Nail technicians remove gel and shape extensions with small rotary bits, often for hours a day, and change bits several times per client. They need a pen-shaped, corded nail drill handpiece that runs from a separate controller. The controller sets speed and direction, so the handpiece needs no controls for either.

Changing a bit must take no tool. The release must stay open by itself while the user swaps bits, and must not open during work. Running without a bit must do no harm. The work throws fine acrylic dust, and the handpiece is wiped with alcohol. The front must come apart by hand for cleaning.

We expect to sell 20,000 a year.

| Need | Target or limit |
|---|---|
| Factory cost | at most €30 |
| Length, without cord and its bend relief | at most 160 mm |
| Diameter | at most 28 mm; at most 19 mm within 25 mm of the tip |
| Mass without cord set | at most 180 g |
| Top speed, both directions | at least 25,000 rpm |
| Electrical input | 30 W for 2 minutes; 10 W steady with the shell at most 30 K above the room |
| Bits | ISO 1797 shank, 2.35 mm, taken at least 15 mm deep |
| Hold on the bit | 45 N pull, 2 N cm torque |
| Run-out, 10 mm ahead of the tip | at most 0.05 mm |
| Release | one hand movement without regripping, at most 40 N at the fingers |
| Misuse | 3 N m by hand between outer parts, nothing breaks |
| Cord | 30 N pull and 0.1 N m twist, no strain on the electrical joints |
| Controller socket | three-pole DIN 41524; up to 24 V DC on the two outer contacts, reversed for direction |

# The design

**What the bit asks for**

At 30 W and 25,000 rpm a motor gives at most 30 / 2,618 = 0.0115 N m, so the 2 N cm hold covers nearly twice the running torque at that speed. The harder demand is the 45 N pull. It needs a strong clamp, and the user must overcome that clamp with 40 N at the fingers.

**A clamp that closes on itself**

A three-jaw collet is drawn into a 6° cone by a spring of about 102 N. At a friction of 0.15 the radial force is 102 / tan(6° + 8.5°) = 394 N. That holds 394 × 0.15 = 59 N of pull, or 59.1 N × 1.175 mm = 6.9 N cm of torque.

The worst place sets the spring. The 45 N pull together with 2 N cm of torque needs √(45² + 17²) = 48 N. At a friction of 0.12 and 10% weak, an 82 N spring would hold only 39 N. This one then holds 39 × 102 / 82 = 48.5 N.

If the spring pushed from the still housing, its force would cross the bearings at full speed. So the spring sits on the spindle and pushes a stopper, which pulls the collet through a cross pin and drawbar. All of these spin together, and the bearings see the clamp force only at release.

The pin runs in slots in the spindle. With a bit in, the cone stops the collet. With none, the pin stops after 0.7 mm, which spares the jaws.

**Opening 133 N with 40 N**

At release the clamp spring reaches about 114 N and a return spring adds 19 N.

| Release | Result |
|---|---|
| Sleeve pulled lengthwise | 133 N at the fingers: fails |
| Collar on a multi-start thread | enough lift, but no resting place at either end |
| Collar with rollers on ramps | chosen |

The collar turns 70°. Two 5 mm rollers, 7.5 mm from the axis, climb ramps of up to 18° under load with a bit held. The springs reach about 129 N where the ramp starts to round off into its crest, so the torque is 129 N × 7.5 mm × tan 21° = 0.37 N m, with 3° allowed for friction. Without a bit, the clamp spring is first met on a short 21° stretch, at about 114 N, which takes 114 N × 7.5 mm × tan 24° = 0.38 N m. That is 32 N at the collar's 24 mm crest and 35 N at its 22 mm front end. A front end of 19.2 mm would need 40 N, and 43 N with a clamp spring 10% strong.

Past a crest at 2.24 mm of lift the ramp falls 0.24 mm, so the collar stays open. A first step of 31° and the return spring keep it locked, but only against 16 N × 7.5 mm × tan 34° = 0.08 N m, or 7 N at the fingers. A firmer catch has to be worked out with the switch.

While running, the roller ring clears the spinning stopper by about 1.1 mm with a bit and 0.7 mm without.

**Drive within 28 mm**

The controller supplies plain DC, so a brushed motor needs two wires and no electronics. A chuck bored into the motor's 3 mm shaft would leave a 0.3 mm wall round a 2.35 mm shank. A separate spindle therefore runs in its own bearings, driven 1:1 through a cross coupling.

The motor is 19 mm across and 38 mm long. The shell adds 6.3 mm, so a 24 mm motor would make 30.3 mm and break the limit. The 19 mm motor reaches 30,000 rpm by itself, so a gear stage would only add length and cost.

The front bearing is 6 × 15 × 5. A 6 × 19 bearing leaves no wall inside 19 mm. Release loads the front bearing with 114 + 15 = 129 N, a quarter of its static rating of about 520 N, and so small a bearing should take no more along its axis. A clamp spring 10% strong would make it 140 N, or 27%, so the spring needs a closer tolerance. A 6 × 13 × 5, rated at about 440 N, would be loaded to 29%. This limits the clamp spring.

The bearing goes in from behind, so the nose has one M16 × 0.5 thread for both lock ring and cam housing. A larger thread for the housing would leave the nose no shoulder to seat on.

**A shell that spreads heat**

At about 75% efficiency, 10 W in leaves 2.5 W of heat.

| Shell | Area that sheds heat | At 30 K and 12 W/m²K |
|---|---|---|
| Moulded plastic | mainly over the motor, 0.0030 m² | 1.1 W |
| Aluminium | whole body, 0.0090 m² | 3.2 W |

Aluminium also settles the mass. The rear cap alone is about 6,200 mm³: 17 g in aluminium, 49 g in steel. Steel there would take the 168 g handpiece past 180 g.

**Hard metal where pegs and rollers press**

Aluminium would dent under the pegs that turn the roller ring, so a thin hardened set ring is bonded into the collar. The €30 aim decides how the ramps are made: each slot is milled in two straight cuts, 60° apart, instead of a continuous rotary path. The ramp then leans up to 13° to the roller, so the rollers are crowned. The same aim leaves the collet bore reamed and not finished after hardening.

The collet's cone is ground with the jaws closed on a 2.35 mm pin, held shut by a ring over their head, so that they seat over their full width. Ground with the jaws free, they would touch the spindle's cone only at their edges when new, and hold an estimated 34 N.

| Pieces | Material | Process and what it asks |
|---|---|---|
| Nose cap, nose, collar, motor case, rear cap | aluminium 6061-T6 | turn, mill where needed, anodise; walls of about 0.8 mm or more, masked bearing seat |
| Cam housing, set ring | 16MnCr5 | turn, mill, case-harden to 60 HRC, grind; housing threads stay soft |
| Rollers | 100Cr6 | turn, harden, grind the crown |
| Spindle, collet | stainless 420 | turn, mill or slit, harden, grind; the collet's cone with its jaws closed on a pin |
| Roller ring, drawbar, stopper | 42CrMo4 | turn, cross-drill, ream, blacken |
| Lock ring, dust ring | brass | turn; mill the lock ring's key slots |
| Trim ring, rear ring | brass | turn, chrome plate |
| Springs | spring steel | coil, close the ends |
| Coupling | acetal | injection mould |
| Connector and its cover | PBT-GF30 | injection mould, weld together |
| Cord boot, plug grip | TPE | mould over the cord |

Bought: motor, bearings, wave washer, pegs, cross pin, screws, O-ring, sockets, ferrule, cord, plug insert and shield.

**Dust and cord**

The nose cap leaves 0.28 mm round the spindle. Behind it a spinning dust ring leaves 0.25 mm in the nose. Neither touches, so neither wears. An O-ring seals the case to the rear cap. The collar and the cord's cover have narrow gaps and no seal. Dust and alcohol can enter there, so the need for seals and an alcohol-proof TPE has to be settled by test. Nose cap and nose unscrew by hand for cleaning.

A cord pull goes through a crimped ferrule, boot and cover to the rear cap's lip. A twist goes through the boot's square neck to a lug in the motor. The plug grip is 17.5 mm across and passes the cap's 17.8 mm hole, so the cord set can be finished and tested before it is fitted.

**Order of assembly**

1. Press front bearing and dust ring on the spindle. Fit collet, drawbar, spring and stopper, and pin them. Add nose, lock ring and nose cap. The lock ring goes in dry, through the thread that the cam housing will use, and is locked with a drop of wicking thread locker once it is tight.
2. Put wave washer, rear bearing, roller ring and greased rollers in the cam housing. Press in the pegs.
3. Screw the motor into the case, press on the coupling, and screw in the cam housing through the trim ring.
4. Slide on collar and set ring. Turn the collar against the locked stop until the marks meet, and let the bond set.
5. Drop in the return spring and screw on the nose.
6. Fit rear ring, O-ring and tested cord set, then the rear cap over the plug.

**Check against the brief**

| Target | Verdict |
|---|---|
| Cost | not costed; straight cam cuts, the reamed collet bore and the bought plug insert serve it |
| Length | met: 142 mm, about 143 mm with the chuck open and the cord's cover pulled back |
| Diameter | met: 25.3 mm; 18.2 mm at 25 mm from the tip |
| Mass | 168 g, not yet shown: the motor's 40 g is assumed and has to be weighed |
| Speed | met forwards: motor rated 30,000 rpm, 1:1; its maker must confirm the same in reverse |
| 30 W and 10 W | motor rated 35 W at peak; 2 minutes at 30 W and shell temperature to be tested |
| Shank | met: 21 mm deep |
| Pull on the bit | not shown, with hardly any margin at the worst place and an assumed friction: 59 N nominal, 48.5 N at a friction of 0.12 with a spring 10% weak, against the 48 N that pull and 2 N cm of torque need together. The first lot, with new jaws, is still to be tested with both at once; if it slips, the cone must be shallower |
| Torque on the bit | to be tested: 6.9 N cm nominal, without pull |
| Run-out | to be tested |
| Release | one 70° turn; about 35 N at worst, or 38 N if the clamp spring comes out 10% strong, to be tested; the pegs' friction in the set ring still has to be added |
| 3 N m misuse | to be tested; about 195 MPa in the pegs, 0.5 MPa in the set ring's bond |
| Cord | to be tested |
| Controller socket | met: DIN 41524 insert, wired to the outer contacts; 34 V, 2 A against 24 V, 30 W / 24 V = 1.25 A |

Weak spot still open:
- The unfinished collet bore and a clamp spring that can sit slightly off centre may cause run-out and vibration. Above 0.05 mm, the bore must be finished after hardening.

Weak spots I accept:
- The motor is lined up with the spindle only through the case's thread. The coupling's play of about 0.2 mm a side takes the rest.
- The rear bearing rests on a 0.48 mm shoulder and comes out only after the pegs.
Weak spot that must go:
- Stopper and roller ring are not hardened. They are meant to meet only at standstill, but nothing stops a user from opening the chuck with the motor running. That can throw the bit, so a switch at the collar must cut and brake the motor before the jaws open, and keep it off until the controller is back at zero. Its circuit, room, cost and stopping time have to be worked out. Until then the need for a release that can't open during work is missed.

The model that follows still lacks the switch and the firmer catch, and I won't release it without them.

design.py (build123d, millimetres) builds the pieces and their assembly, and ends with product, the parts list, where each made piece names the folder of its shop programs. Its other words: bodies: what moves as one, the first standing still; joins: how the copies of a body hold; joints: a tree, each at 0 in the pose drawn; holds_by: the pair that keeps a setting, or hand, or load; stops: copies that meet at the end of a range; followers: pushed along until they touch; springs: their two ends; cables: drawn only; order: each copy with the way it comes from, and how far; show: about six seconds of the product at work; stands: false if it is held, hung or bolted down; yearly: how many are made in a year; spec: the ratings, loads, sizes and flows of such a product. Part 1 of 2:

FILE: design.py
"""Corded nail drill handpiece with a twist-lock collet."""
from math import cos, radians, sin, sqrt, tan

from build123d import *


# A round piece has its origin on the axis at its front face, and its depths run back along -z.
# An _AT is a depth behind the tip. An outline lists (diameter, depth, radius of an arc that ends there).
EDGE = 0.2
MARK_ANGLE, MARK_DEEP = 23, 0.2  # the engraved lock and index triangles
FINE, COARSE, RUN_OUT = 0.5, 0.75, 1.2  # pitches of the tube threads, which engage five turns or more, and plain length before a shoulder
RELIEF_W, RELIEF_DEEP = 1, 0.35  # behind the fine threads

# Bought parts
FRONT_BEARING, FRONT_BEARING_AT = (6, 15, 5), 16  # 696ZZ: it takes the 129 N that open the chuck, a quarter of its static rating
REAR_BEARING, REAR_BEARING_AT = (5, 13, 4), 58.7  # 695ZZ
WAVE_D, WAVE_BORE, WAVE_T, WAVE_H = 12.6, 10, 0.2, 0.8
PEG_D, PEG_L, PEG_LEAD = 2.5, 6, 0.4
PIN_D, PIN_L, PIN_WALL, PIN_CHAMFER, PIN_SLIT = 1.5, 8, 0.3, 0.35, 0.18
MOTOR_AT, MOTOR_D, MOTOR_L, BOSS_D, BOSS_H = 82, 19, 38, 7, 1.5
SHAFT_D, SHAFT_FLAT, SHAFT_L = 3, 2.5, 8.5
SCREW_D, SCREW_L, SCREW_HEAD_D, SCREW_HEAD_H, SCREW_SPAN = 2, 5, 4, 1.6, 12
TERMINAL_D, TERMINAL_L, TERMINAL_SPAN = 1.5, 4, 9
SOCKET_D, SOCKET_L, SOCKET_BEAD = 2.5, 6, 3
O_RING_CORD, O_RING_GAP = 1, 0.8  # squeezed by a fifth
FERRULE_FLATS, FERRULE_L, FERRULE_RIM, FERRULE_T = 4.3, 3, 7.5, 0.4  # as crimped on the cord

# Nose cap, nose and lock ring
TIP_FACE, TIP_D, TIP_BEVEL, TIP_L = 8.5, 12.8, 3, 6.6
TIP_HOLE, TIP_THREAD, TIP_END, TIP_THREAD_L = 6.5, 11, 11, 4.8
NOSE_AT, NOSE_L, NOSE_D1, NOSE_D2 = TIP_L, 31.1, 15.6, 20
GROOVES, GROOVE_FIRST, GROOVE_PITCH = 7, 5.5, 3.25
GROOVE_R, GROOVE_DEEP = 0.5, 0.25
LOCK_AT, LOCK_THREAD, LOCK_L, LOCK_BORE = FRONT_BEARING_AT + FRONT_BEARING[2], 16, 5.5, 10.5
LOCK_NECK, LOCK_NECK_L, LOCK_SLOT_W, LOCK_SLOT_DEEP = 14.8, 1.2, 1.5, 1
NOSE_THREAD = LOCK_THREAD  # one thread through the nose: the lock ring goes in by it, and the cam housing follows
PILOT_D, PILOT_FROM = 16.2, 28.1  # centres the nose on the cam housing, and so the bearings on each other
NOSE_SEAT, LOCK_THREAD_FROM = FRONT_BEARING_AT - NOSE_AT, LOCK_AT + LOCK_NECK_L - NOSE_AT
NOSE_STEPS = [(FRONT_BEARING[1], NOSE_SEAT), (LOCK_THREAD - FINE, LOCK_AT - NOSE_AT), (PILOT_D, PILOT_FROM)]

# Collar, set ring and trim rings
COLLAR_AT, COLLAR_L, COLLAR_CREST = 37.9, 25.8, 17
COLLAR_D1, COLLAR_D, COLLAR_D2 = 22, 24, 23.2
COLLAR_MARK = (COLLAR_D2 + 0.2, 1.6, COLLAR_L - 1.4, -90)  # on this diameter: side, depth of its middle, way it points
FLUTES, FLUTE_R, FLUTE_ANGLE = 10, 4, -84
FLUTE_FLOOR = (11.3, 3), (11.8, 23)  # (radius, depth) where a flute runs in and out
COLLAR_BORE, RECESS_D = 17.5, 20.1  # it runs on the cam housing's front land and flange
SET_AT, SET_L, SET_D, SET_BORE = 48, 10.5, RECESS_D - 0.1, 17.7  # a hard liner that drives the pegs
KEYWAY_W, KEYWAY_FROM = PEG_D + 0.2, 3.1
TRIM_AT, TRIM_D, TRIM_L = 63.8, 23, 3
REAR_RING_D, REAR_RING_L, RING_PLAY = 23.5, 1.5, 0.1

# Motor case and rear cap
CASE_AT, CASE_D, CASE_SEEN = TRIM_AT + TRIM_L, 23.3, 27.9
CASE_WAIST, FLARE_D, FLARE_END = 16.5, 25.2, 26
CASE_MARK = (CASE_D, 2.2, 2.4, 90)
CASE_L, CASE_THREAD, CASE_THREAD_L, CASE_BORE = 35.5, 18, 7, 19.5
CASE_FLOOR, BULKHEAD, SCREW_HOLE = MOTOR_AT - CASE_AT, 2, 2.4
CAP_AT, CAP_L, CAP_D = CASE_AT + CASE_SEEN + REAR_RING_L, 37.3, 25.3
CAP_STRAIGHT, CAP_D2, CAP_BEVEL, CAP_FACE = 17, 23, 3.7, 18.5
CAP_HOLE = 17.8  # it passes over the plug's grip
CAP_THREAD, CAP_RELIEF_D, CAP_RELIEF, CAP_LIP = 22, 22.2, 1.5, 3
CAP_SOCKET = CASE_AT + CASE_L + O_RING_GAP - CAP_AT

# Spindle, chuck and coupling
SHANK_D, SHANK_DEEP = 2.35, 21
COLLET_BORE, COLLET_MOUTH = SHANK_D + 0.05, 0.4  # with the jaws free; the cone closes them on the shank
CONE_D, CONE_ANGLE = 5.2, 6
SPINDLE_AT, SPINDLE_L, SPINDLE_D = 1.5, 70.5, FRONT_BEARING[0]
SPINDLE_STEM, SPINDLE_LEAD, SPRING_PILOT = 5.95, 9, 1.5  # the pilot centres the chuck spring's end, and its working coils clear the stem
JOURNAL_D = REAR_BEARING[0] - 0.01  # slides into the rear bearing, which the wave washer keeps on its shoulder
ABUTMENT_D, ABUTMENT_L, SEAT_D, SEAT_L = 7.6, 0.5, 9, 1
SPINDLE_SHOULDER, SPINDLE_STEP = LOCK_AT - SPINDLE_AT, REAR_BEARING_AT - SPINDLE_AT
SPINDLE_SEAT = SPINDLE_SHOULDER + ABUTMENT_L + SEAT_L
GUIDE_D, GUIDE_DEEP, SPINDLE_HOLE, SPINDLE_DEEP = 4, 23.5, 3.9, 45
BLADE_D, BLADE_T, BLADE_L = 4.5, 2, 5.5  # with the nose unscrewed, a spanner holds it against the collet key
CHUCK_SPRING = dict(wire=1.4, outer=9, active_coils=8, free_length=27.4, fitted_length=18)  # 102 N on a shank
SPRING_PILOT_D = CHUCK_SPRING["outer"] - 2 * CHUCK_SPRING["wire"]
STOPPER_AT, STOPPER_L, STOPPER_BORE, STOPPER_RIM = SPINDLE_AT + SPINDLE_SEAT + CHUCK_SPRING["fitted_length"], 5, 6, 1
PIN_AT = STOPPER_AT + STOPPER_L / 2
PIN_SLOT_W, PIN_SLOT_L, PIN_SLOT_AHEAD = 1.7, 3.6, 0.35  # with a bit in, the cone takes the spring's pull; without, the slot's end does
COLLET_L, COLLET_NECK, COLLET_THREAD, COLLET_PITCH = 32, 3.4, 2.5, 0.45
COLLET_GUIDE, GUIDE_FROM, GUIDE_TO = GUIDE_D - 0.03, 17, 24
JAWS, SLIT_W, SLIT_L, SLIT_FLOOR, SAW_D = 3, 0.4, 12, 0.6, 12
HEAD_FLAT, HEAD_L = 2, 1.3
DRAWBAR_AT, DRAWBAR_D, DRAWBAR_L = GUIDE_TO, 3.7, 21.5  # the collet is tightened against its end
DRAWBAR_TAP, DRAWBAR_DEEP = 9, 10.5
DUST_D, DUST_L, DUST_BORE, DUST_STEP = 10, 4.5, SPINDLE_D - 0.02, 0.5
COUPLING_AT, COUPLING_D, COUPLING_L = 67, 7.5, 11
CROSS_L, CROSS_W, CROSS_DEEP, CROSS_LEAD = BLADE_D + 0.5, BLADE_T + 0.5, 5.5, 1
SHAFT_GRIP, SHAFT_SOCKET = 0.05, COUPLING_AT + COUPLING_L - MOTOR_AT + SHAFT_L  # the flat drives it; shaft end and blade shut it in

# Release: cam housing, rollers and their ring, all greased
SWING, GAP, STROKE = 70, 1.4, 0.6  # the collar's turn, the ring's running gap, the collet's opening
LIFT = GAP + STROKE
DETENT, CREST_R, CAM_ROOM, WINDOW_FLOOR, STOP_PLAY = 0.45, 5.5, 2.6, 3, 0.2
ROLLER_AT, ROLLER_ORBIT = 55, 7.5
ROLLER_D, ROLLER_W, ROLLER_CROWN, ROLLER_HOLE = 5, 1.8, 3.5, PEG_D + 0.1
# (turn, rise) of a roller: a steep first step holds the collar locked, and a fall past the crest holds it open
CAM = [(0, 0), (7, 0.55), (13, 0.85), (56, LIFT + DETENT), (SWING + STOP_PLAY, LIFT)]
CAM_CUTS = {0: CAM[:3], 60: CAM[2:]}  # a barrel cam in two straight cuts; with a bit in, they meet before the chuck spring bears on it
HOUSING_AT, HOUSING_L, HOUSING_D = 29, 43.5, COLLAR_BORE - 0.1
HOUSING_PILOT, HOUSING_PILOT_L = PILOT_D - 0.02, 2.7
HOUSING_BORE, HOUSING_LEAD = REAR_BEARING[1] + 0.01, 0.3  # G6: the rear bearing slides before the wave washer
HOUSING_HOLE, HOUSING_WEB, POCKET_D, POCKET_R = 9.5, 1.5, 15, 1
HOUSING_SHOULDER = NOSE_AT + NOSE_L - HOUSING_AT
HOUSING_THREAD_L = HOUSING_SHOULDER - HOUSING_PILOT_L - RELIEF_W
HOUSING_FLOOR = REAR_BEARING_AT + REAR_BEARING[2] + WAVE_H - HOUSING_AT
WAIST_D, WAIST_FROM, WAIST_L = 15.4, 12, 8
FLANGE_D, FLANGE_L, FLANGE_FLATS, FLANGE_END = RECESS_D - 0.1, 2, 18, TRIM_AT - HOUSING_AT
RING_AT, RING_L, RING_D, RING_BORE = STOPPER_AT + STOPPER_L + GAP, 11, REAR_BEARING[1] - 0.1, 7.8
RING_NECK, RING_NECK_L, PEG_HOLE = 10.2, 2.6, PEG_D - 0.02
RETURN_SPRING = dict(wire=1, outer=12.5, active_coils=5, free_length=35, fitted_length=RING_AT + RING_NECK_L - LOCK_AT - LOCK_L)  # 16 N

# Cord set: connector, its cover, boot, cord and plug
CORD_D, CORE_D = 3.5, 1.2
DRAFT, MOULD_R = 1, 0.4
CONNECTOR_AT, CONNECTOR_L, CONNECTOR_WALL, CONNECTOR_BOSS = MOTOR_AT + MOTOR_L, 8, 1.3, 4.8
LUG, LUG_ORBIT, LUG_PLAY = (3, 1.4, 2), 8.5, 0.1  # keys the connector in the notch of the motor's brush cap
COVER_AT, COVER_L, COVER_D1, COVER_D2, COVER_ANGLE = CONNECTOR_AT + CONNECTOR_L, 14, 16.8, 12.4, -19
COVER_RIM, COVER_STEP, COVER_STEP_END = CASE_BORE - 0.2, CAP_HOLE - 0.3, 5.2
COVER_FLANGE = CAP_AT + CAP_L - CAP_LIP - COVER_AT - 0.3  # the cap keeps it in with end play, and turns without dragging it
COVER_SPIGOT, COVER_SPIGOT_L, COVER_WALL = MOTOR_D - 2 * CONNECTOR_WALL - 0.1, 1.5, 1.5
BOOT_AT, BOOT_L, BOOT_D = COVER_AT + COVER_L, 18, 11.6
BOOT_HEAD, BOOT_NECK, BOOT_NECK_R = 4, 6.5, 1.5  # moulded through a square hole in the cover
SLOTS, SLOT_W, SLOT_PITCH, SPINE = 6, 1, 2, 1
BOOT_SLOT, GRIP_SLOT = 4, 33.2  # depth of the first slot
GRIP_D, GRIP_L, GRIP_COLLAR, GRIP_STEP = 17.5, 46.5, 16, 6.5
GRIP_GROOVES, GRIP_FIRST, GRIP_PITCH = 3, 12, 2
SHELL_D, SHELL_WALL, SHELL_OUT, KEY_R, SEAM_W = 13.2, 0.4, 10, 1.2, 0.15  # DIN 41524 plug
CONTACT_D, CONTACT_CIRCLE, CONTACT_OUT = 1.45, 7, 8.5  # DIN 41524 plug
SHELL_IN, CONTACT_IN, INSULATOR_L = 10, 13, 9  # the pins' solder ends stand out behind the shell
SHIELD_FROM, SHIELD_TO, DENT_AT, DENT_R, DENT_DEEP = 7, 24, 19, 3, 1  # two dents lock the grip on the shield
PLUG_TAIL, PLUG_HEADING, PLUG_LEAN = (45.5, -140, 2.8), 35, 15.7

TIP_OUTLINE = [(TIP_FACE, 0), (TIP_D, TIP_BEVEL), (NOSE_D1 - 0.1, TIP_L - EDGE), (NOSE_D1 - 0.1 - 2 * EDGE, TIP_L), (TIP_THREAD, TIP_L),
               (TIP_THREAD, TIP_END - 0.4), (TIP_THREAD - 0.8, TIP_END)]
NOSE_OUTLINE = [(NOSE_D1, 0), (NOSE_D2, NOSE_L - EDGE), (NOSE_D2 - 2 * EDGE, NOSE_L)]
LOCK_OUTLINE = [(LOCK_NECK, 0), (LOCK_NECK, LOCK_NECK_L), (LOCK_THREAD, LOCK_NECK_L + 0.6), (LOCK_THREAD, LOCK_L)]
COLLAR_OUTLINE = [(COLLAR_D1 - 2 * EDGE, 0), (COLLAR_D1, EDGE), (COLLAR_D, COLLAR_CREST, 140), (COLLAR_D2, COLLAR_L - EDGE, 90), (COLLAR_D2 - 2 * EDGE, COLLAR_L)]
CASE_OUTLINE = [(CASE_D - 2 * EDGE, 0), (CASE_D, EDGE), (CASE_D, CASE_WAIST), (FLARE_D, FLARE_END, -50), (FLARE_D, CASE_SEEN - 1),
                (REAR_RING_D, CASE_SEEN), (CAP_THREAD, CASE_SEEN), (CAP_THREAD, CASE_L - 0.5), (CAP_THREAD - 1, CASE_L)]
CAP_OUTLINE = [(CAP_D - 0.8, 0), (CAP_D, 0.4), (CAP_D, CAP_STRAIGHT), (CAP_D2, CAP_L - CAP_BEVEL, 120), (CAP_FACE, CAP_L, 8)]
HOUSING_OUTLINE = [(NOSE_THREAD - 1, 0), (NOSE_THREAD, 0.5), (NOSE_THREAD, HOUSING_THREAD_L), (HOUSING_PILOT, HOUSING_THREAD_L),
                   (HOUSING_PILOT, HOUSING_SHOULDER), (HOUSING_D, HOUSING_SHOULDER),
                   (HOUSING_D, FLANGE_END - FLANGE_L), (FLANGE_D, FLANGE_END - FLANGE_L), (FLANGE_D, FLANGE_END), (CASE_THREAD, FLANGE_END),
                   (CASE_THREAD, HOUSING_L - 0.5), (CASE_THREAD - 1, HOUSING_L)]
HOUSING_ROOM = [(HOUSING_BORE + 2 * HOUSING_LEAD, 0), (HOUSING_BORE, 2 * HOUSING_LEAD), (HOUSING_BORE, HOUSING_FLOOR)]
HOUSING_POCKET = [(POCKET_D - 2 * POCKET_R, HOUSING_FLOOR + HOUSING_WEB), (POCKET_D, HOUSING_FLOOR + HOUSING_WEB + POCKET_R, POCKET_R), (POCKET_D, HOUSING_L)]
RING_OUTLINE = [(RING_NECK - 2 * EDGE, 0), (RING_NECK, EDGE), (RING_NECK, RING_NECK_L), (RING_D - 2 * EDGE, RING_NECK_L), (RING_D, RING_NECK_L + EDGE), (RING_D, RING_L)]
ROLLER_EDGE = ROLLER_D - 2 * ROLLER_CROWN + sqrt(4 * ROLLER_CROWN**2 - ROLLER_W**2)
ROLLER_OUTLINE = [(ROLLER_EDGE, 0), (ROLLER_EDGE, ROLLER_W, ROLLER_CROWN)]
SPINDLE_OUTLINE = [(SPINDLE_D - EDGE, 0), (SPINDLE_D, EDGE), (SPINDLE_D, SPINDLE_SHOULDER), (ABUTMENT_D, SPINDLE_SHOULDER),
                   (ABUTMENT_D, SPINDLE_SEAT - SEAT_L), (SEAT_D, SPINDLE_SEAT - SEAT_L), (SEAT_D, SPINDLE_SEAT), (SPRING_PILOT_D, SPINDLE_SEAT),
                   (SPRING_PILOT_D, SPINDLE_STEP), (JOURNAL_D, SPINDLE_STEP),
                   (JOURNAL_D, SPINDLE_L - BLADE_L - 1), (BLADE_D, SPINDLE_L - BLADE_L - 0.5), (BLADE_D, SPINDLE_L)]
SPINDLE_RELIEFS = [(0, SPINDLE_LEAD), (SPINDLE_SEAT + SPRING_PILOT, SPINDLE_STEP)]
SPINDLE_MOUTH = [(CONE_D, 0), (GUIDE_D, (CONE_D - GUIDE_D) / 2 / tan(radians(CONE_ANGLE))), (GUIDE_D, GUIDE_DEEP)]
COLLET_OUTLINE = [(CONE_D, 0), (CONE_D, SPINDLE_AT), (COLLET_NECK, SPINDLE_AT + (CONE_D - COLLET_NECK) / 2 / tan(radians(CONE_ANGLE))),
                  (COLLET_NECK, GUIDE_FROM - 1), (COLLET_GUIDE, GUIDE_FROM), (COLLET_GUIDE, GUIDE_TO), (COLLET_THREAD, GUIDE_TO),
                  (COLLET_THREAD, COLLET_L - 0.3), (COLLET_THREAD - 0.6, COLLET_L)]
DUST_OUTLINE = [(ABUTMENT_D, 0), (ABUTMENT_D, DUST_STEP), (DUST_D, DUST_STEP), (DUST_D, DUST_L)]
COVER_OUTLINE = [(COVER_SPIGOT, -COVER_SPIGOT_L), (COVER_SPIGOT, 0), (COVER_RIM, 0), (COVER_RIM, COVER_FLANGE), (COVER_STEP, COVER_FLANGE),
                 (COVER_STEP - 0.1, COVER_STEP_END), (COVER_D1, COVER_STEP_END), (COVER_D2, COVER_L, 20)]
COVER_ROOM = [(13.8, -COVER_SPIGOT_L), (13.4, 6), (BOOT_D, COVER_L - BOOT_HEAD), (9.6, COVER_L - COVER_WALL)]
BOOT_OUTLINE = [(BOOT_D, 0), (BOOT_D, 0.8), (9, 3.3, 12), (6.2, BOOT_L, -120)]
GRIP_OUTLINE = [(GRIP_COLLAR + 0.4, 0), (GRIP_COLLAR + 0.4, 0.8), (GRIP_COLLAR, 1.5), (GRIP_COLLAR, GRIP_STEP), (GRIP_D, GRIP_STEP + 0.3), (GRIP_D, 24.5),
                (13.5, 29, 5), (11, 29.6), (7.2, 37, -20), (5.7, GRIP_L, -80)]
SHIELD_ROOM = [(SHELL_D, SHIELD_FROM), (SHELL_D, SHIELD_TO), (CORD_D, SHIELD_TO + 4), (CORD_D, SHIELD_TO + 7)]  # its neck is crimped on the cord


def half(outline):
    """The half section between an outline and the axis."""
    points = [(d / 2, -depth) for d, depth, *_ in outline]
    with BuildSketch(Plane.XZ) as section:
        with BuildLine():
            for a, b, (_, _, *radius) in zip(points, points[1:], outline[1:]):
                RadiusArc(a, b, *radius) if radius else Line(a, b)
            Polyline(points[-1], (0, points[-1][1]), (0, points[0][1]), points[0])
        make_face()
    return section.sketch


def rod(d, start, end, mode=Mode.ADD):
    with Locations((0, 0, -(start + end) / 2)):
        Cylinder(d / 2, end - start, mode=mode)


def bore(d, start, end):
    rod(d, start, end, Mode.SUBTRACT)


def drilled(d, depth):
    """A blind hole with the drill's point."""
    revolve(half([(d, 0), (d, depth), (0.01, depth + 0.3 * d)]), mode=Mode.SUBTRACT)


def countersink(d, depth):
    revolve(half([(d, 0), (d - 2 * depth, depth)]), mode=Mode.SUBTRACT)


def cross_hole(d, depth):
    with Locations((0, 0, -depth)):
        Cylinder(d / 2, CAP_D, rotation=(0, 90, 0), mode=Mode.SUBTRACT)


def groove(d, start, width):
    with BuildSketch(Plane.XZ) as section:
        with Locations((d / 2, -start)):
            Rectangle(2, width, align=(Align.MIN, Align.MAX))
    revolve(section.sketch, mode=Mode.SUBTRACT)


def cove(d, depth):
    """A round grip groove in a face of diameter d."""
    with Locations((0, 0, -depth)):
        Torus(d / 2 - GROOVE_DEEP + GROOVE_R, GROOVE_R, mode=Mode.SUBTRACT)


def engrave(d, side, depth, way):
    with BuildSketch(Plane.XZ.offset(d / 2)) as mark:
        with Locations((0, -depth)):
            RegularPolygon(side / sqrt(3), 3, rotation=way)
    extrude(mark.sketch, -MARK_DEEP, taper=45, mode=Mode.SUBTRACT)

def nose_grooves():
    """(diameter, depth) of each grip groove."""
    depths = [GROOVE_FIRST + i * GROOVE_PITCH for i in range(GROOVES)]
    return [(NOSE_D1 + (NOSE_D2 - NOSE_D1) * depth / (NOSE_L - EDGE), depth) for depth in depths]


def cam_window(cut, margin):
    """A part of a window, seen along its cut: all within margin of where the roller's centre can be."""
    track = [(ROLLER_ORBIT * sin(radians(cut - turn)), rise) for turn, rise in CAM_CUTS[cut]]
    with BuildSketch() as window:
        with BuildLine():
            FilletPolyline(*track, radius=CREST_R)
            Polyline(track[-1], (track[-1][0], CAM_ROOM), (track[0][0], CAM_ROOM), track[0])
        make_face()
        offset(amount=margin)
    return Pos(0, HOUSING_AT - ROLLER_AT) * window.face()


def flex_slots(first):
    """Slots on both sides of a spine, which let a tail bend."""
    with Locations([(side * (SPINE + GRIP_D) / 2, 0, -first - i * SLOT_PITCH) for side in (-1, 1) for i in range(SLOTS)]):
        Box(GRIP_D, GRIP_D, SLOT_W, mode=Mode.SUBTRACT)

def make_nose_cap():
    with BuildPart() as cap:
        revolve(half(TIP_OUTLINE))
        groove(TIP_THREAD - 2 * RELIEF_DEEP, TIP_L, RELIEF_W)
        bore(TIP_HOLE, 0, TIP_END)
    return cap.part


def make_nose():
    with BuildPart() as nose:
        revolve(half(NOSE_OUTLINE))
        for d, depth in nose_grooves():
            cove(d, depth)
        for d, depth in [(TIP_THREAD - FINE, 0), *NOSE_STEPS]:
            bore(d, depth, NOSE_L)
        bore(TIP_THREAD, 0, TIP_THREAD_L)
        bore(LOCK_THREAD, LOCK_THREAD_FROM, PILOT_FROM)
    return nose.part


def make_lock_ring():
    with BuildPart() as ring:
        revolve(half(LOCK_OUTLINE))
        bore(LOCK_BORE, 0, LOCK_L)
        with Locations((0, 0, -LOCK_L)):  # slots for a tube key
            Box(2 * LOCK_THREAD, LOCK_SLOT_W, 2 * LOCK_SLOT_DEEP, mode=Mode.SUBTRACT)
    return ring.part


def make_collar():
    start, end = (Vector(r + FLUTE_R, 0, -depth) for r, depth in FLUTE_FLOOR)
    with BuildPart() as collar:
        revolve(half(COLLAR_OUTLINE))
        bore(COLLAR_BORE, 0, COLLAR_L)
        bore(RECESS_D, SET_AT - COLLAR_AT, COLLAR_L)
        with PolarLocations(0, FLUTES, FLUTE_ANGLE):
            with Locations(Plane((start + end) / 2, x_dir=(0, 1, 0), z_dir=end - start)):
                Cylinder(FLUTE_R, COLLAR_L, mode=Mode.SUBTRACT)
        engrave(*COLLAR_MARK)
    return collar.part


def make_set_ring():
    with BuildPart() as ring:
        rod(SET_D, 0, SET_L)
        bore(SET_BORE, 0, SET_L)
        with BuildSketch(Plane.YZ):
            with Locations((0, -SET_L)):
                SlotOverall(2 * (SET_L - KEYWAY_FROM), KEYWAY_W, rotation=90)
        extrude(amount=SET_D, both=True, mode=Mode.SUBTRACT)
    return ring.part


def make_trim_ring():
    with BuildPart() as ring:
        rod(TRIM_D, 0, TRIM_L)
        chamfer(ring.edges().filter_by(GeomType.CIRCLE), EDGE)
        bore(CASE_THREAD + RING_PLAY, 0, TRIM_L)
    return ring.part


def make_rear_ring():
    with BuildPart() as ring:
        rod(REAR_RING_D, 0, REAR_RING_L)
        bore(CAP_THREAD + RING_PLAY, 0, REAR_RING_L)
    return ring.part


def make_motor_case():
    with BuildPart() as case:
        revolve(half(CASE_OUTLINE))
        bore(CASE_THREAD - COARSE, 0, CASE_FLOOR - BULKHEAD)
        bore(CASE_THREAD, 0, CASE_THREAD_L)
        bore(BOSS_D, 0, CASE_L)
        bore(CASE_BORE, CASE_FLOOR, CASE_L)
        with GridLocations(SCREW_SPAN, 0, 2, 1):
            bore(SCREW_HOLE, 0, CASE_L)
        engrave(*CASE_MARK)
    return case.part


def make_rear_cap():
    with BuildPart() as cap:
        revolve(half(CAP_OUTLINE))
        bore(CAP_THREAD, 0, CAP_SOCKET)
        bore(CAP_RELIEF_D, CAP_SOCKET - CAP_RELIEF, CAP_SOCKET)
        bore(CASE_BORE, 0, CAP_L - CAP_LIP)
        bore(CAP_HOLE, 0, CAP_L)
    return cap.part


def make_cam_housing():
    with BuildPart() as housing:
        revolve(half(HOUSING_OUTLINE))
        groove(NOSE_THREAD - 2 * RELIEF_DEEP, HOUSING_THREAD_L, RELIEF_W)
        revolve(half(HOUSING_ROOM), mode=Mode.SUBTRACT)
        bore(HOUSING_HOLE, 0, HOUSING_L)
        revolve(half(HOUSING_POCKET), mode=Mode.SUBTRACT)
        groove(WAIST_D, WAIST_FROM, WAIST_L)
        Box(FLANGE_FLATS, 2 * FLANGE_D, 2 * HOUSING_L, mode=Mode.INTERSECT)  # spanner flats
        for cut in CAM_CUTS:
            window = extrude(Plane.YZ.offset(WINDOW_FLOOR) * cam_window(cut, ROLLER_D / 2), FLANGE_D, (1, 0, 0), mode=Mode.PRIVATE)
            with PolarLocations(0, 2, -cut):
                add(window, mode=Mode.SUBTRACT)
    return housing.part


def make_roller_ring():
    with BuildPart() as ring:
        revolve(half(RING_OUTLINE))
        bore(RING_BORE, 0, RING_L)
        cross_hole(PEG_HOLE, ROLLER_AT - RING_AT)
    return ring.part


def make_roller():
    with BuildPart() as roller:
        revolve(half(ROLLER_OUTLINE))
        bore(ROLLER_HOLE, 0, ROLLER_W)
    return roller.part


def make_spindle():
    with BuildPart() as spindle:
        revolve(half(SPINDLE_OUTLINE))
        for start, end in SPINDLE_RELIEFS:
            groove(SPINDLE_STEM, start, end - start)
        drilled(SPINDLE_HOLE, SPINDLE_DEEP)
        revolve(half(SPINDLE_MOUTH), mode=Mode.SUBTRACT)
        with BuildSketch(Plane.YZ):
            with Locations((0, SPINDLE_AT - PIN_AT + PIN_SLOT_AHEAD)):
                SlotOverall(PIN_SLOT_L, PIN_SLOT_W, rotation=90)
        extrude(amount=SPINDLE_D, both=True, mode=Mode.SUBTRACT)
        with Locations((0, 0, BLADE_L / 2 - SPINDLE_L)), GridLocations(BLADE_T + BLADE_D, 0, 2, 1):
            Box(BLADE_D, BLADE_D + 1, BLADE_L, mode=Mode.SUBTRACT)
    return spindle.part


def make_collet():
    with BuildPart() as collet:
        revolve(half(COLLET_OUTLINE))
        groove(COLLET_THREAD - 2 * RELIEF_DEEP, GUIDE_TO, RELIEF_W)
        drilled(COLLET_BORE, SHANK_DEEP)
        countersink(COLLET_BORE + 2 * COLLET_MOUTH, COLLET_MOUTH)
        with BuildSketch(Plane.XZ):
            SlotCenterToCenter(2 * SLIT_L, SAW_D, rotation=90)
        slit = extrude(amount=SLIT_W / 2, both=True, mode=Mode.PRIVATE)
        with PolarLocations(SLIT_FLOOR + SAW_D / 2, JAWS):
            add(slit, mode=Mode.SUBTRACT)
        with PolarLocations(HEAD_FLAT + 1, JAWS, 180):  # triangular head, for the collet key
            Box(2, CONE_D, 2 * HEAD_L, mode=Mode.SUBTRACT)
    return collet.part


def make_drawbar():
    with BuildPart() as drawbar:
        rod(DRAWBAR_D, 0, DRAWBAR_L)
        drilled(COLLET_THREAD - COLLET_PITCH, DRAWBAR_DEEP)
        bore(COLLET_THREAD, 0, DRAWBAR_TAP)
        cross_hole(PIN_D, PIN_AT - DRAWBAR_AT)
    return drawbar.part


def make_stopper():
    with BuildPart() as stopper:
        rod(SEAT_D, 0, STOPPER_L)
        groove(PIN_L, STOPPER_RIM, STOPPER_L - 2 * STOPPER_RIM)  # the cross pin is centred when flush with this waist
        bore(STOPPER_BORE, 0, STOPPER_L)
        cross_hole(PIN_D, STOPPER_L / 2)
    return stopper.part


def make_dust_ring():
    with BuildPart() as ring:
        revolve(half(DUST_OUTLINE))
        bore(DUST_BORE, 0, DUST_L)
    return ring.part


def make_spring(sizes):
    with BuildPart() as spring:
        rod(sizes["outer"], -sizes["fitted_length"], 0)
        bore(sizes["outer"] - 2 * sizes["wire"], -sizes["fitted_length"], 0)
    return spring.part


def flatted(d, flat):
    with BuildSketch() as section:
        Circle(d / 2)
        with Locations((flat - d, 0)):
            Rectangle(d, d, mode=Mode.INTERSECT)
    return section.sketch


def make_coupling():
    with BuildPart() as coupling:
        with BuildSketch():
            Circle(COUPLING_D / 2)
        extrude(amount=-COUPLING_L, taper=DRAFT)
        with BuildSketch():
            RectangleRounded(CROSS_L, CROSS_W, MOULD_R)
            RectangleRounded(CROSS_W, CROSS_L, MOULD_R)
        extrude(amount=-CROSS_DEEP, taper=DRAFT / 2, mode=Mode.SUBTRACT)
        countersink(CROSS_L + CROSS_LEAD, CROSS_LEAD)
        extrude(Pos(0, 0, -COUPLING_L) * flatted(SHAFT_D - SHAFT_GRIP, SHAFT_FLAT - SHAFT_GRIP), SHAFT_SOCKET, mode=Mode.SUBTRACT)
    return coupling.part


def socket_body():
    with BuildPart() as body:
        rod(SOCKET_D, 0, SOCKET_L)
        rod(SOCKET_BEAD, 2, 3)  # keys it in the plastic
    return body.part


def make_connector():
    with BuildPart() as connector:
        with BuildSketch(Plane.XY.offset(-CONNECTOR_L)):
            Circle(MOTOR_D / 2)
        extrude(amount=CONNECTOR_L, taper=DRAFT)
        with BuildSketch(Plane.XY.offset(-CONNECTOR_L)):
            Circle(MOTOR_D / 2 - CONNECTOR_WALL)
        extrude(amount=CONNECTOR_L - CONNECTOR_WALL, taper=DRAFT, mode=Mode.SUBTRACT)
        with GridLocations(TERMINAL_SPAN, 0, 2, 1):
            Cone(CONNECTOR_BOSS / 2 - 0.1, CONNECTOR_BOSS / 2, SOCKET_L - 1, align=(Align.CENTER, Align.CENTER, Align.MAX))
        fillet(connector.edges().filter_by_position(Axis.Z, -CONNECTOR_WALL - 0.01, 0.01 - CONNECTOR_WALL).filter_by(GeomType.CIRCLE), MOULD_R)
        with GridLocations(TERMINAL_SPAN, 0, 2, 1):
            add(socket_body(), mode=Mode.SUBTRACT)
        with Locations((0, -LUG_ORBIT, LUG[2] / 2)):
            Box(*LUG)
    return connector.part


def boot_neck():
    with BuildPart() as neck:
        with BuildSketch():
            RectangleRounded(BOOT_NECK, BOOT_NECK, BOOT_NECK_R)
        extrude(amount=COVER_WALL)
    return neck.part


def make_connector_cover():
    with BuildPart() as cover:
        revolve(half(COVER_OUTLINE))
        revolve(half(COVER_ROOM), mode=Mode.SUBTRACT)
        add(Pos(0, 0, -COVER_L) * boot_neck(), mode=Mode.SUBTRACT)
    return cover.part


def make_ferrule():
    with BuildPart() as ferrule:
        with BuildSketch():
            RegularPolygon(FERRULE_FLATS / 2, 6, major_radius=False)
        extrude(amount=-FERRULE_L)
        rod(FERRULE_RIM, 0, FERRULE_T)
        bore(CORD_D, 0, FERRULE_L)
    return ferrule.part


def make_cord_boot():
    with BuildPart() as boot:
        revolve(half(BOOT_OUTLINE))
        add(boot_neck())
        revolve(half([(d, depth - COVER_L) for d, depth in COVER_ROOM[-2:]]))
        add(Pos(0, 0, BOOT_HEAD) * make_ferrule(), mode=Mode.SUBTRACT)
        bore(CORD_D, -BOOT_HEAD, BOOT_L)
        flex_slots(BOOT_SLOT)
    return boot.part


def shield_body(wall):
    """The room in the plug's shield, with so much wall round it."""
    with BuildPart() as body:
        revolve(half([(d + 2 * wall, depth) for d, depth in SHIELD_ROOM]))
        with Locations((0, 0, -DENT_AT)), PolarLocations(SHELL_D / 2 + DENT_R - DENT_DEEP, 2):
            Cylinder(DENT_R - wall, GRIP_D, rotation=(90, 0, 0), mode=Mode.SUBTRACT)
    return body.part

def make_plug_grip():
    with BuildPart() as grip:
        revolve(half(GRIP_OUTLINE))
        for i in range(GRIP_GROOVES):
            cove(GRIP_D - 0.3, GRIP_FIRST + i * GRIP_PITCH)
        bore(SHELL_D, 0, SHELL_IN)
        add(shield_body(SHELL_WALL), mode=Mode.SUBTRACT)
        bore(CORD_D, 0, GRIP_L)
        flex_slots(GRIP_SLOT)
        with BuildSketch(Plane.YZ.offset(GRIP_COLLAR / 2 - 0.5)):  # arrow over the key
            with Locations((0, -GRIP_STEP + 2)):
                RegularPolygon(2, 3, rotation=90)
        extrude(amount=1, mode=Mode.SUBTRACT)
    return grip.part

def make_plug_shell():
    with BuildPart() as shell:
        rod(SHELL_D, -SHELL_OUT, SHELL_IN)
        bore(SHELL_D - 2 * SHELL_WALL, -SHELL_OUT, SHELL_IN)
        with Locations((0, SHELL_D / 2, SHELL_OUT / 2)):  # seam of the rolled strip, closed under the grip
            Box(SEAM_W, SHELL_D, SHELL_OUT, mode=Mode.SUBTRACT)
        with Locations((SHELL_D / 2, 0, SHELL_OUT)):  # key
            Cylinder(KEY_R, SHELL_OUT - 1, align=(Align.CENTER, Align.CENTER, Align.MAX))
            Cylinder(KEY_R - SHELL_WALL, SHELL_OUT - 1 - SHELL_WALL, align=(Align.CENTER, Align.CENTER, Align.MAX), mode=Mode.SUBTRACT)
        rod(SHELL_D, -SHELL_OUT, GRIP_L, Mode.INTERSECT)
    return shell.part


def make_plug_shield():
    with BuildPart() as shield:
        add(shield_body(SHELL_WALL))
        add(shield_body(0), mode=Mode.SUBTRACT)
    return shield.part


def contact_places():
    return PolarLocations(CONTACT_CIRCLE / 2, 3, 90, 270)


def make_plug_insulator():
    with BuildPart() as insulator:
        rod(SHELL_D - 2 * SHELL_WALL, 0, INSULATOR_L)
        with contact_places():
            bore(CONTACT_D, 0, INSULATOR_L)
    return insulator.part


def make_plug_pin():
    with BuildPart() as pin:
        rod(CONTACT_D, -CONTACT_OUT, CONTACT_IN)
        fillet(pin.edges().sort_by(Axis.Z)[-1], 0.6)
    return pin.part


def make_motor():
    with BuildPart() as motor:
        rod(MOTOR_D, 0, MOTOR_L)
        chamfer(motor.edges().sort_by(Axis.Z)[-1], 0.6)
        rod(BOSS_D - 0.05, -BOSS_H, 0)
        bore(SHAFT_D + 0.04, -BOSS_H, MOTOR_L - 2)
        with GridLocations(SCREW_SPAN, 0, 2, 1):
            bore(SCREW_D, 0, SCREW_L - 1)
        with GridLocations(TERMINAL_SPAN, 0, 2, 1):
            rod(TERMINAL_D, MOTOR_L, MOTOR_L + TERMINAL_L)
        with Locations((0, -LUG_ORBIT - LUG[1] / 2, -MOTOR_L)):  # notch
            Box(LUG[0] + LUG_PLAY, 2 * (LUG[1] + LUG_PLAY), 2 * (LUG[2] + 2 * LUG_PLAY), mode=Mode.SUBTRACT)
    return motor.part


def make_motor_shaft():
    with BuildPart() as shaft:
        rod(SHAFT_D, -BOSS_H - 1, MOTOR_L - 2.1)
        extrude(flatted(SHAFT_D, SHAFT_FLAT), SHAFT_L)
    return shaft.part


def make_bearing_ring(sizes, outer):
    d, outside, width = sizes
    with BuildPart() as ring:
        if outer:
            rod(outside, -width, 0)
            chamfer(ring.edges().filter_by(GeomType.CIRCLE), 0.3)
        else:
            rod(d + 0.32 * (outside - d), -width, 0)
        bore(d + 0.38 * (outside - d) if outer else d, -width, 0)
    return ring.part


def make_wave_washer():
    wave = (WAVE_H - WAVE_T) / 2
    rims = [Edge.make_spline([(d / 2 * cos(radians(a)), d / 2 * sin(radians(a)), wave + wave * cos(radians(3 * a))) for a in range(0, 360, 10)], periodic=True)
            for d in (WAVE_BORE, WAVE_D)]
    with BuildPart() as washer:
        extrude(Face.make_surface_from_curves(*rims), amount=WAVE_T, dir=(0, 0, 1))
    return washer.part


def make_peg():
    with BuildPart() as peg:
        revolve(half([(PEG_D, -PEG_L), (PEG_D, -PEG_LEAD), (PEG_D - 2 * PEG_LEAD * tan(radians(15)), 0)]))
        fillet(peg.edges().sort_by(Axis.Z)[-1], 0.08 * PEG_D)
    return peg.part


def make_cross_pin():
    with BuildPart() as pin:
        rod(PIN_D, 0, PIN_L)
        chamfer(pin.edges().filter_by(GeomType.CIRCLE), PIN_CHAMFER, PIN_WALL / 2)
        bore(PIN_D - 2 * PIN_WALL, 0, PIN_L)
        with Locations((0, -PIN_D / 2, -PIN_L / 2)):
            Box(PIN_SLIT, PIN_D, PIN_L, mode=Mode.SUBTRACT)
    return pin.part


def make_screw():
    with BuildPart() as screw:
        rod(SCREW_HEAD_D, -SCREW_HEAD_H, 0)
        fillet(screw.edges().sort_by(Axis.Z)[-1], 0.8)
        with Locations((0, 0, SCREW_HEAD_H)), PolarLocations(0, 2, angular_range=180):
            Box(2, 0.5, 2, mode=Mode.SUBTRACT)
        rod(SCREW_D, 0, SCREW_L)
    return screw.part


def make_socket():  # it grips the motor's pin with sprung leaves
    with BuildPart() as socket:
        add(socket_body())
        bore(TERMINAL_D, 0, TERMINAL_L + 0.5)
    return socket.part


def make_o_ring():
    with BuildPart() as ring:
        Torus((MOTOR_D + O_RING_CORD) / 2, O_RING_CORD / 2)
    return ring.part


def at(depth, turn=0):
    return Location((0, -depth, CAP_D / 2), (-90, 0, turn))


def point(place, x=0, y=0, z=0):
    return list((place * Pos(x, y, z)).position)


FRONT, REAR = [0, 1, 0], [0, -1, 0]
PLUG = Pos(PLUG_TAIL) * Rot(0, 0, PLUG_HEADING) * Rot(0, 90 - PLUG_LEAN, 0) * Location((0, 0, GRIP_L), (0, 0, 90))
PLUG_WAY = Plane(PLUG).z_dir
PEGS = [at(ROLLER_AT, MARK_ANGLE + turn) * Rot(0, 90, 0) for turn in (0, 180)]
PEG_WAYS = [Plane(place).z_dir for place in PEGS]
SCREWS = [at(MOTOR_AT - BULKHEAD, MARK_ANGLE) * Pos(side * SCREW_SPAN / 2, 0) for side in (-1, 1)]
SOCKETS = [at(CONNECTOR_AT, MARK_ANGLE) * Pos(side * TERMINAL_SPAN / 2, 0) for side in (-1, 1)]
CONTACTS = [PLUG * place for place in contact_places()]

if __name__ == "__main__":
    roller, peg, screw, socket, plug_pin = make_roller(), make_peg(), make_screw(), make_socket(), make_plug_pin()
    assembly = Compound(children=[
        at(0) * make_nose_cap(),  # Nose cap-1
        at(NOSE_AT) * make_nose(),  # Nose-1
        at(LOCK_AT) * make_lock_ring(),  # Lock ring-1
        at(COLLAR_AT, MARK_ANGLE) * make_collar(),  # Collar-1
        at(SET_AT, MARK_ANGLE) * make_set_ring(),  # Set ring-1
        at(TRIM_AT) * make_trim_ring(),  # Trim ring-1
        at(CASE_AT, MARK_ANGLE) * make_motor_case(),  # Motor case-1
        at(CASE_AT + CASE_SEEN) * make_rear_ring(),  # Rear ring-1
        at(CAP_AT) * make_rear_cap(),  # Rear cap-1
        at(HOUSING_AT, MARK_ANGLE) * make_cam_housing(),  # Cam housing-1
        at(RING_AT, MARK_ANGLE) * make_roller_ring(),  # Roller ring-1
        *[place * Pos(0, 0, ROLLER_ORBIT + ROLLER_W / 2) * roller for place in PEGS],  # Roller
        *[place * Pos(0, 0, RING_BORE / 2) * peg for place in PEGS],  # Peg
        at(RING_AT + RING_NECK_L) * make_spring(RETURN_SPRING),  # Return spring-1
        at(SPINDLE_AT) * make_spindle(),  # Spindle-1
        at(0) * make_collet(),  # Collet-1
        at(DRAWBAR_AT) * make_drawbar(),  # Drawbar-1
        at(STOPPER_AT) * make_stopper(),  # Stopper-1
        at(PIN_AT) * Rot(0, 90, 0) * Location((0, 0, PIN_L / 2), (0, 0, 90)) * make_cross_pin(),  # Cross pin-1
        at(STOPPER_AT) * make_spring(CHUCK_SPRING),  # Chuck spring-1
        at(FRONT_BEARING_AT) * Rot(180, 0, 0) * make_dust_ring(),  # Dust ring-1
        at(LOCK_AT) * make_bearing_ring(FRONT_BEARING, False),  # Front bearing inner-1
        at(LOCK_AT) * make_bearing_ring(FRONT_BEARING, True),  # Front bearing outer-1
        at(REAR_BEARING_AT + REAR_BEARING[2]) * make_bearing_ring(REAR_BEARING, False),  # Rear bearing inner-1
        at(REAR_BEARING_AT + REAR_BEARING[2]) * make_bearing_ring(REAR_BEARING, True),  # Rear bearing outer-1
        at(HOUSING_AT + HOUSING_FLOOR) * make_wave_washer(),  # Wave washer-1
        at(COUPLING_AT) * make_coupling(),  # Coupling-1
        at(MOTOR_AT, MARK_ANGLE) * make_motor(),  # Motor-1
        at(MOTOR_AT) * make_motor_shaft(),  # Motor shaft-1
        *[place * screw for place in SCREWS],  # Motor screw
        at(CASE_AT + CASE_L + O_RING_GAP / 2) * make_o_ring(),  # O-ring-1
        at(CONNECTOR_AT, MARK_ANGLE) * make_connector(),  # Connector-1
        *[place * socket for place in SOCKETS],  # Socket
        at(COVER_AT, COVER_ANGLE) * make_connector_cover(),  # Connector cover-1
        at(BOOT_AT - BOOT_HEAD, COVER_ANGLE) * make_ferrule(),  # Ferrule-1
        at(BOOT_AT, COVER_ANGLE) * make_cord_boot(),  # Cord boot-1
        PLUG * make_plug_grip(),  # Plug grip-1
        PLUG * make_plug_shell(),  # Plug shell-1
        PLUG * make_plug_shield(),  # Plug shield-1
        PLUG * make_plug_insulator(),  # Plug insulator-1
        *[place * plug_pin for place in CONTACTS],  # Plug pin
    ])


def made(folder, material, finish, *threads):
    return {"folder": folder, "material": material, "finish": finish, "threads": list(threads)}


def thread(male, d, pitch, start, end, x=0):
    return {"male": male, "d": d, "pitch": pitch, "from": [x, 0, -start], "to": [x, 0, -end]}


def bought(name, material, finish, grams, **more):
    return {"bought": name, "material": material, "finish": finish, "grams": grams, **more}


def put(way, travel, *copies):
    return {"put": list(copies), "from": list(way), "travel": travel}


def core(socket, contact, side, colour):
    """The two ends of one core, from its contacts to where it runs on inside the cord."""
    ends = [(socket, SOCKET_L, REAR, at(BOOT_AT - BOOT_HEAD) * Pos(side * CORE_D / 2, 0)),
            (contact, CONTACT_IN, list(-PLUG_WAY), PLUG * Pos(0, -side * CORE_D / 2, -SHIELD_TO))]
    return [{"d": CORE_D, "finish": colour, "through": [["frame", point(place, z=-length), way], ["frame", point(sheath), way]]} for place, length, way, sheath in ends]


ALUMINIUM, SATIN, GREY = "aluminium 6061-T6", "aluminium", "#a6a6ab plastic"
MOTOR = "brushed DC motor 19 x 38, ball bearings, 24 V 35 W, 30000 rpm"
PLUG_INSERT = "DIN 41524 plug insert, 3 pins, for overmoulding, 34 V 2 A"
AXIS = {"at": point(at(0)), "axis": FRONT}

product = {
    "name": "Nail drill handpiece",
    "yearly": 20000,
    "pieces": {
        "Nose cap": made("nose_cap", ALUMINIUM, SATIN, thread(True, TIP_THREAD, FINE, TIP_L + RELIEF_W, TIP_END)),
        "Nose": made("nose", ALUMINIUM, SATIN, thread(False, TIP_THREAD, FINE, 0, TIP_THREAD_L), thread(False, LOCK_THREAD, FINE, LOCK_THREAD_FROM, HOUSING_AT - NOSE_AT),
                     thread(False, NOSE_THREAD, FINE, HOUSING_AT - NOSE_AT, PILOT_FROM)),
        "Lock ring": made("lock_ring", "brass C360", "brass", thread(True, LOCK_THREAD, FINE, LOCK_NECK_L, LOCK_L)),
        "Collar": made("collar", ALUMINIUM, SATIN),
        "Set ring": made("set_ring", "case-hardening steel 16MnCr5", "blackened steel"),
        "Trim ring": made("trim_ring", "brass C360", "chrome"),
        "Motor case": made("motor_case", ALUMINIUM, SATIN, thread(False, CASE_THREAD, COARSE, 0, CASE_THREAD_L), thread(True, CAP_THREAD, COARSE, CASE_SEEN + RUN_OUT, CASE_L)),
        "Rear ring": made("rear_ring", "brass C360", "chrome"),
        "Rear cap": made("rear_cap", ALUMINIUM, SATIN, thread(False, CAP_THREAD, COARSE, 0, CAP_SOCKET - CAP_RELIEF)),
        "Cam housing": made("cam_housing", "case-hardening steel 16MnCr5", "blackened steel", thread(True, NOSE_THREAD, FINE, 0, HOUSING_THREAD_L),
                            thread(True, CASE_THREAD, COARSE, FLANGE_END + RUN_OUT, HOUSING_L)),
        "Roller ring": made("roller_ring", "alloy steel 42CrMo4", "blackened steel"),
        "Roller": made("roller", "bearing steel 100Cr6", "steel"),
        "Return spring": made("return_spring", "spring steel", "steel"),
        "Spindle": made("spindle", "stainless steel 420", "stainless steel"),
        "Collet": made("collet", "stainless steel 420", "stainless steel", thread(True, COLLET_THREAD, COLLET_PITCH, GUIDE_TO + RELIEF_W, COLLET_L)),
        "Drawbar": made("drawbar", "alloy steel 42CrMo4", "blackened steel", thread(False, COLLET_THREAD, COLLET_PITCH, 0, DRAWBAR_TAP)),
        "Stopper": made("stopper", "alloy steel 42CrMo4", "blackened steel"),
        "Chuck spring": made("chuck_spring", "spring steel", "steel"),
        "Dust ring": made("dust_ring", "brass C360", "brass"),
        "Coupling": made("coupling", "acetal (POM)", "white plastic"),
        "Connector": made("connector", "PBT-GF30", "black plastic"),
        "Connector cover": made("connector_cover", "PBT-GF30", "#8c8e90 plastic"),
        "Cord boot": made("cord_boot", "TPE", GREY),
        "Plug grip": made("plug_grip", "TPE", GREY),
        "Peg": bought("hardened dowel pin 2.5 m6 x 6, steel, ISO 8734", "hardened steel, 60 HRC", "ground steel", 0.23),
        "Cross pin": bought("slotted spring pin ISO 8752 1.5 x 8, heavy duty, 1.58 kN", "spring steel", "oiled spring steel", 0.07, flexible=True),
        "Front bearing inner": {"bought": "BEARING 696"},
        "Front bearing outer": {"bought": "BEARING 696"},
        "Rear bearing inner": {"bought": "BEARING 695"},
        "Rear bearing outer": {"bought": "BEARING 695"},
        "Wave washer": bought("wave spring washer for bearing 624, 12.6 x 10 x 0.2, 15 N", "spring steel", "bright steel", 0.07, flexible=True),
        "Motor": bought(MOTOR, "steel", "zinc steel", 38, threads=[thread(False, SCREW_D, 0.4, 0, SCREW_L - 1, side * SCREW_SPAN / 2) for side in (-1, 1)]),
        "Motor shaft": bought(MOTOR, "steel", "steel", 2.5),
        "Motor screw": {"bought": "ISO7045 M2x5"},
        "O-ring": {"bought": "ORING 19x1", "material": "rubber NBR"},
        "Socket": bought("solder socket contact for 1.5 mm pins, 5 A", "brass", "brass", 0.15),
        "Ferrule": bought("flanged crimp ferrule, cord clamp for 3.5 mm cord", "brass", "brass", 0.25),
        "Plug shell": bought(PLUG_INSERT, "steel", "chrome", 2.5),
        "Plug shield": bought("rear shield with crimped cord clamp, for a DIN 41524 insert", "steel", "zinc steel", 2.4),
        "Plug insulator": bought(PLUG_INSERT, "PA6", "black plastic", 1.2),
        "Plug pin": bought(PLUG_INSERT, "brass", "chrome", 0.3),
    },
    "bodies": {
        "frame": ["Motor case-1"],
        "collar": ["Collar-1", "Set ring-1"],
        "roller ring": ["Roller ring-1", "Roller-1", "Roller-2", "Peg-1", "Peg-2"],  # the rollers also turn on their pegs
        # the blade lies in the coupling with a little backlash
        "spindle": ["Spindle-1", "Dust ring-1", "Front bearing inner-1", "Rear bearing inner-1", "Chuck spring-1", "Coupling-1", "Motor shaft-1"],
        "collet": ["Collet-1", "Drawbar-1", "Stopper-1", "Cross pin-1"],
    },
    "joins": [
        ["Peg-1", "Roller ring-1", "press"], ["Peg-2", "Roller ring-1", "press"],
        ["Cross pin-1", "Stopper-1", "press"], ["Cross pin-1", "Drawbar-1", "press"],
        ["Dust ring-1", "Spindle-1", "press"],
        ["Front bearing inner-1", "Spindle-1", "press"],  # a k5 seat, drawn at its nominal size
        ["Coupling-1", "Motor shaft-1", "press"],
        ["Set ring-1", "Collar-1", "glue"],  # slow retaining compound
        # thread locker, against the collar's torque and the motor's shaking; nose cap, nose and rear cap unscrew by hand
        ["Lock ring-1", "Nose-1", "glue"], ["Cam housing-1", "Motor case-1", "glue"],
        ["Motor screw-1", "Motor-1", "glue"], ["Motor screw-2", "Motor-1", "glue"],
        ["Connector-1", "Socket-1", "overmould"], ["Connector-1", "Socket-2", "overmould"],
        ["Connector cover-1", "Connector-1", "weld"],  # ultrasonic
        # boot and grip are also moulded on the cord, whose cores are soldered at both ends
        ["Cord boot-1", "Connector cover-1", "overmould"], ["Cord boot-1", "Ferrule-1", "overmould"],
        ["Plug grip-1", "Plug shell-1", "overmould"], ["Plug grip-1", "Plug shield-1", "overmould"],
        ["Plug insulator-1", "Plug shell-1", "crimp"], ["Plug shield-1", "Plug shell-1", "crimp"],
        *[[f"Plug pin-{n}", "Plug insulator-1", "press"] for n in (1, 2, 3)],
    ],
    "joints": [
        {"name": "spin", "type": "hinge", "on": "frame", "moves": "spindle", **AXIS},
        {"name": "twist", "type": "hinge", "on": "frame", "moves": "collar", **AXIS, "axis": REAR, "range": [0, SWING], "holds_by": ["Roller-1", "Cam housing-1"]},
        {"name": "lift", "type": "slide", "on": "collar", "moves": "roller ring", **AXIS, "range": [0, LIFT + DETENT]},
        {"name": "open", "type": "slide", "on": "spindle", "moves": "collet", **AXIS, "range": [0, STROKE + DETENT]},
    ],
    "stops": [
        {"joint": "twist", "at": 0, "between": ["Roller-1", "Cam housing-1"]},
        {"joint": "twist", "at": SWING, "between": ["Roller-1", "Cam housing-1"]},
        # as the free jaws meet the cone; they close on a shank 0.3 deeper, and when empty the cross pin stops them at 0.7
        {"joint": "open", "at": 0, "between": ["Collet-1", "Spindle-1"]},
    ],
    "followers": [
        {"joint": "lift", "between": ["Roller-1", "Cam housing-1"], "toward": -1},
        {"joint": "open", "between": ["Stopper-1", "Roller ring-1"], "toward": -1},
    ],
    "springs": [
        {"copy": "Chuck spring-1", "from": ["spindle", point(at(SPINDLE_AT + SPINDLE_SEAT))], "to": ["collet", point(at(STOPPER_AT))]},
        {"copy": "Return spring-1", "from": ["frame", point(at(LOCK_AT + LOCK_L))], "to": ["roller ring", point(at(RING_AT + RING_NECK_L))]},
    ],
    "cables": [
        {"d": CORD_D, "finish": GREY, "through": [
            ["frame", point(at(BOOT_AT - BOOT_HEAD)), REAR], ["frame", point(at(BOOT_AT + BOOT_L + 2)), REAR],
            ["frame", [-20, -205, CORD_D / 2], [-1, -0.2, 0]], ["frame", [-32, -183, CORD_D / 2], [0.6, 0.8, 0]], ["frame", [7, -160, CORD_D / 2], [0.9, 0.43, 0]],
            ["frame", list(PLUG_TAIL), list(PLUG_WAY)], ["frame", point(PLUG, z=-SHIELD_TO), list(PLUG_WAY)]]},
        *core(SOCKETS[0], CONTACTS[0], -1, "red plastic"),
        *core(SOCKETS[1], CONTACTS[2], 1, "black plastic"),
    ],
